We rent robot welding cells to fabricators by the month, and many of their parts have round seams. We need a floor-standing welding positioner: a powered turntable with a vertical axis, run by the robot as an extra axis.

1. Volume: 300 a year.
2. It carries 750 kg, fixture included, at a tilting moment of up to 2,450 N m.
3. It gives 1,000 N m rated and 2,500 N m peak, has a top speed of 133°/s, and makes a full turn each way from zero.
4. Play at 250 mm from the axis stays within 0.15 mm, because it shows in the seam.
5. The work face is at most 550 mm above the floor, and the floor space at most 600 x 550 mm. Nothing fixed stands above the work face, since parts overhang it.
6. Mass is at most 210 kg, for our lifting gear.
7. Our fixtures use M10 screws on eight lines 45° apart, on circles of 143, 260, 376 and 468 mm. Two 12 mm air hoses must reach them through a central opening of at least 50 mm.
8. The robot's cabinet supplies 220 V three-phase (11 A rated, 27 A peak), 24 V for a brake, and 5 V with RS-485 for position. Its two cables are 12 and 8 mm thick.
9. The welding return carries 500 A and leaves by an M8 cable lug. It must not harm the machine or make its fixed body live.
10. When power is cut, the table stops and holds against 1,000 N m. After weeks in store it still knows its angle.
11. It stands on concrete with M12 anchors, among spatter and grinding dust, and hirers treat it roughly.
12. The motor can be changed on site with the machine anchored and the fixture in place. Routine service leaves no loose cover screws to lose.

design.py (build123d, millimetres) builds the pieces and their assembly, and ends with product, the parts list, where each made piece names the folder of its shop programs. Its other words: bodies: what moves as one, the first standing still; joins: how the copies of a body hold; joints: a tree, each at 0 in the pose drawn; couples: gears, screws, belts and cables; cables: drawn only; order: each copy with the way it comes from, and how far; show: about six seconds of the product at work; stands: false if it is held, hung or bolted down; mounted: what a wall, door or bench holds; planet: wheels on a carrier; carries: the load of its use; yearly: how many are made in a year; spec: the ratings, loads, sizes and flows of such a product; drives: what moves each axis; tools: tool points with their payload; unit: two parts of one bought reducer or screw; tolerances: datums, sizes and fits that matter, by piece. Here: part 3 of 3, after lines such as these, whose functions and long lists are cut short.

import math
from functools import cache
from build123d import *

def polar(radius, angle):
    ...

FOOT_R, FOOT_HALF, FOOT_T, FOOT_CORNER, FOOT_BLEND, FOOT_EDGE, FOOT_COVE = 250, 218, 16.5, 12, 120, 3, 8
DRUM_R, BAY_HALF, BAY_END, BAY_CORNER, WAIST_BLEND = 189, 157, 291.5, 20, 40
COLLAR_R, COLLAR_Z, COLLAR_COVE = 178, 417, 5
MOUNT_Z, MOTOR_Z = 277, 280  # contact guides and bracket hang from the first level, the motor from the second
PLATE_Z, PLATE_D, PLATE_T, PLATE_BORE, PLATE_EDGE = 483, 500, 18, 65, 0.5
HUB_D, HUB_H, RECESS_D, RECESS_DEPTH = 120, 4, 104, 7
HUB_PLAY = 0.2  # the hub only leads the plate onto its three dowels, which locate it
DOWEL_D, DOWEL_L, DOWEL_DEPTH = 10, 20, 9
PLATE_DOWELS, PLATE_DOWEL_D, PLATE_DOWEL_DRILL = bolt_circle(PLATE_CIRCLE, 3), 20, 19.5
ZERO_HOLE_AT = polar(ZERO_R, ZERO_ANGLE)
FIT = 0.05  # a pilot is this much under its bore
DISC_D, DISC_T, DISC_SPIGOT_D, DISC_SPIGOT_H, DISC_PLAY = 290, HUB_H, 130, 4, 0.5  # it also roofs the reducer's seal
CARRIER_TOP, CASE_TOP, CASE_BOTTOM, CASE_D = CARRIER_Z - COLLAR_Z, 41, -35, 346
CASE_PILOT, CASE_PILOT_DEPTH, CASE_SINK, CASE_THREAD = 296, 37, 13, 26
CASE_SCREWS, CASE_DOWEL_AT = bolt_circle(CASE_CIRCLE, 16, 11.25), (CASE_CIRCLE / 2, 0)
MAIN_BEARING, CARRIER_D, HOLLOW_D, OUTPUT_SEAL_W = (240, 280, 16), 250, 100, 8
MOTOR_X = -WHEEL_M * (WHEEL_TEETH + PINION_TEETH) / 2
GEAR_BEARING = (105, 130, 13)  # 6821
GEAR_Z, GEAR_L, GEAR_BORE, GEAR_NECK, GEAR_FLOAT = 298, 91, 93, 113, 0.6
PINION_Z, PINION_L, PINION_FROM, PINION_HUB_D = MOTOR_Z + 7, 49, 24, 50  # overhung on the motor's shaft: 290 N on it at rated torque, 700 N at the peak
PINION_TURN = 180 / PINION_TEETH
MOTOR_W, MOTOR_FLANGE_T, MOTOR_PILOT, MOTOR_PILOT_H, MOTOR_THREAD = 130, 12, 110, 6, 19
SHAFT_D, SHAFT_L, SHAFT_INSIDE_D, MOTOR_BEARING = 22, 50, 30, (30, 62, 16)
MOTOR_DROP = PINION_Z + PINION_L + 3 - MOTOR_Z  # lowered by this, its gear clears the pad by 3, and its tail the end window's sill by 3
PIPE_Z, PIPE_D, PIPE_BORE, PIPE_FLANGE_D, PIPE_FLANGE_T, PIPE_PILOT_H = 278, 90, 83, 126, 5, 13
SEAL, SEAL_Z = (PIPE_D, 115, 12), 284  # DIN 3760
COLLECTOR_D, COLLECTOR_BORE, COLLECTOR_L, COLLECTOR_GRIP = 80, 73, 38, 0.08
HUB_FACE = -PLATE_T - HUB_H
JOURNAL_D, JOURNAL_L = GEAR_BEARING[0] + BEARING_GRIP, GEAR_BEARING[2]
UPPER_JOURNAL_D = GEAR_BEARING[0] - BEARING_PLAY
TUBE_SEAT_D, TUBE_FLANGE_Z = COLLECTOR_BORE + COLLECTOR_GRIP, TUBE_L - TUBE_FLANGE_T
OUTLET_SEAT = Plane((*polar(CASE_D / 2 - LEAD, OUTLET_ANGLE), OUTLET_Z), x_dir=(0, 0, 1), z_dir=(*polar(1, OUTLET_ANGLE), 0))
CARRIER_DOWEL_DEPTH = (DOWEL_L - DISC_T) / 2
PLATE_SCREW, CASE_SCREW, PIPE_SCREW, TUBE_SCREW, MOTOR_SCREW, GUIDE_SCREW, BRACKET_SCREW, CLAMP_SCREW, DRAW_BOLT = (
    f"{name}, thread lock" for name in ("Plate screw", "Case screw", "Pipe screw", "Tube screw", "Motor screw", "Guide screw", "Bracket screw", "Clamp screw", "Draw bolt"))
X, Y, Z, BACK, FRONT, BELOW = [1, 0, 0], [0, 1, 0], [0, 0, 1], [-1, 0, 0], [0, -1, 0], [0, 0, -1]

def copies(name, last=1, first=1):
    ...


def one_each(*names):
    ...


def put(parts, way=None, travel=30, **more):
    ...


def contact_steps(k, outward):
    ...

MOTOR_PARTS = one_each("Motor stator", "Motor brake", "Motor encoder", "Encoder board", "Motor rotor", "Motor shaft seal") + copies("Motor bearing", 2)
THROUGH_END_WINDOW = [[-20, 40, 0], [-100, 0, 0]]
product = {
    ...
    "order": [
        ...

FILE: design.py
        {"group": "motor", "steps": [put(MOTOR_PARTS), put(["Motor O-ring-1"], Z, 60), put(["Shaft key-1"], [*polar(1, PINION_TURN), 0]), put(["Input gear-1"], Z, 60), put(["Gear retainer-1"], Z), put([f"{DRAW_BOLT}-1"], Z)]},
        put(["@motor"], path=[[0, 0, -MOTOR_DROP], [-200, 0, 0]]),  # through the end window, as in service
        put(copies("Washer M8", 4), BELOW),
        put(copies(MOTOR_SCREW, 4), BELOW, 40),
        put(one_each("Grease nipple", "Grease drain plug"), BELOW),
        contact_steps(1, Y),
        put(["@contact 1"], BELOW, 300),
        contact_steps(2, FRONT),
        put(["@contact 2"], BELOW, 300),
        put(copies("Washer M6", 8), BELOW),
        put(copies(GUIDE_SCREW, 8), BELOW, 75),
        *[put([part], BELOW, 300) for part in ("Earth lug-1", "Washer M6-9", "Lock washer M6-1", "Protective earth screw-1", "Encoder lead clamp-1", f"{CLAMP_SCREW}-1")],
        {"group": "bracket", "steps": [
            put(["Connector bracket-1"]), put(copies("Standoff", 4), X), put(["Power socket-1"], X), put(["Socket nut-1"], BACK), put(["Signal socket-1"], X), put(["Socket nut-2"], BACK),
            put(["Battery board-1"], BACK), put(["Cell holder-1"], BACK), put(copies("Pan screw", 6), BACK), put(["Encoder cell-1"], BACK)]},
        put(["@bracket"], BELOW, 300),
        put(copies(BRACKET_SCREW, 2), BELOW),
        {"group": "terminal", "steps": [put(["Terminal block-1"]), put(["Terminal tab-1"], FRONT, 60), put(["Tab pin-1"], Z)]},
        put(["@terminal"], FRONT, 60),
        put(copies("Washer M5", 2), FRONT),
        put(copies("Lock washer M5", 2), FRONT),
        put(copies("Terminal screw", 2), FRONT),
        *[put([part], path=[[0, 0, lift], *THROUGH_END_WINDOW]) for part, lift in (("Welding lug-3", 15), ("Lug washer-3", 15), ("Terminal bolt-1", 45))],
        *[put([part], BELOW, 70) for part in ("Welding lug-4", "Lug washer-4", "Lug nut-1")],
        put(one_each("Motor power plug", "Encoder plug"), BACK, 70),
        {"group": "floor", "steps": [put(["Floor cover-1"]), put(copies("Clamp stud", 2), BELOW), put(one_each("Power cable clamp", "Signal cable clamp"), Z), put(copies("Clamp nut", 2), Z)]},
        put(["@floor"], BELOW),
        put(copies("Cover screw", 20, 13), BELOW),
        put(copies("Pocket plug", 15), Z),  # after the warm run, when the plate screws have been re-checked
        put(["Grease outlet plug-1"], list(OUTLET_SEAT.z_dir), 90),
        put(["End cover-1"], BACK),
        put(copies("Cover screw", 4), BACK),
        put(["Side cover-1"], FRONT),
        put(copies("Cover screw", 8, 5), FRONT),
        put(["Side cover-2"], Y),
        put(copies("Cover screw", 12, 9), Y),
    ],
    "show": [{"move": {"table": -180}, "seconds": 1.8}, {"move": {"table": 200}, "seconds": 3.6, "steady": True}, {"move": {"table": 0}, "seconds": 1.8}],
    "tolerances": {
        "Housing": {"general": "ISO 2768-mK", "datums": [[0, COLLAR_R - 5, COLLAR_Z], [0, CASE_PILOT / 2, COLLAR_Z - 20], [*CASE_DOWEL_AT, COLLAR_Z - DOWEL_DEPTH / 2]], "features": [
            {"at": [0, CASE_PILOT / 2, COLLAR_Z - 20], "size": "H7", "ra": 1.6},
            {"at": [*CASE_DOWEL_AT, COLLAR_Z - DOWEL_DEPTH / 2], "size": "H7", "position": 0.05},
            {"at": [0, GEAR_BEARING[1] / 2, GEAR_Z + JOURNAL_L / 2], "size": "H7", "position": 0.04, "ra": 1.6},
            {"at": [MOTOR_X, MOTOR_PILOT / 2, MOTOR_Z + MOTOR_PILOT_H], "size": "H7", "position": 0.08}]},
        "Faceplate": {"general": "ISO 2768-mK", "datums": [[0, PLATE_D / 4, -PLATE_T], [0, (HUB_D - HUB_PLAY) / 2, HUB_FACE + HUB_H / 2]], "features": [
            {"at": [PLATE_D / 4, PLATE_D / 4, 0], "place": 0.05}, {"at": [0, (HUB_D - HUB_PLAY) / 2, HUB_FACE + HUB_H / 2], "size": "h9"},
            *[{"at": [x, y, DOWEL_DEPTH / 2 - PLATE_T], "size": "H7", "position": 0.05} for x, y in PLATE_DOWELS],
            {"at": [*ZERO_HOLE_AT, DOWEL_DEPTH / 2 - PLATE_T], "size": "H7", "position": 0.05}]},
        "Reducer carrier": {"datums": [[0, CARRIER_D / 2 - 5, CARRIER_TOP], [0, DISC_SPIGOT_D / 2, CARRIER_TOP - DISC_SPIGOT_H / 2]], "features": [  # as ordered from its maker
            {"at": [x, y, CARRIER_TOP - CARRIER_DOWEL_DEPTH / 2], "size": "H7", "position": 0.03} for x, y in PLATE_DOWELS]},
        "Insulating disc": {"features": [{"at": [0, HUB_D / 2, DISC_T / 2], "size": "H8"}, {"at": [0, (DISC_SPIGOT_D - FIT) / 2, -DISC_SPIGOT_H / 2], "size": "h8"}]},
        "Earth tube": {"features": [{"at": [0, TUBE_SEAT_D / 2, COLLECTOR_L / 2], "size": "js6"}]},
        "Collector ring": {"features": [{"at": [0, COLLECTOR_BORE / 2, COLLECTOR_L / 2], "size": "JS6"}]},
        "Centre gear": {"features": [{"at": [0, JOURNAL_D / 2, JOURNAL_L / 2], "size": "js5", "ra": 0.8}, {"at": [0, UPPER_JOURNAL_D / 2, GEAR_L - JOURNAL_L / 2], "size": "h5", "ra": 0.8}]},
        "Input gear": {"features": [{"at": [0, SHAFT_D / 2, PINION_FROM], "size": "H7"}]},
        "Centre pipe": {"features": [{"at": [0, PIPE_D / 2, SEAL_Z - PIPE_Z + SEAL[2] / 2], "size": "h8", "ra": 0.4}]},
    },
    "spec": {
        "size": [FOOT_R + BAY_END, PLATE_D, PLATE_Z],
        "grams": 185000,
        "mates": [["Faceplate-1", "M10"]],
        "volts": 220,
        "watts": 2000,
        "loads": [{"joint": "table", "newton_metres": 2500}, {"on": "Faceplate-1", "newtons": 7360, "way": BELOW, "at": [333, 0, PLATE_Z]}],  # peak torque; payload at 2450 N m of tilt
    },
}
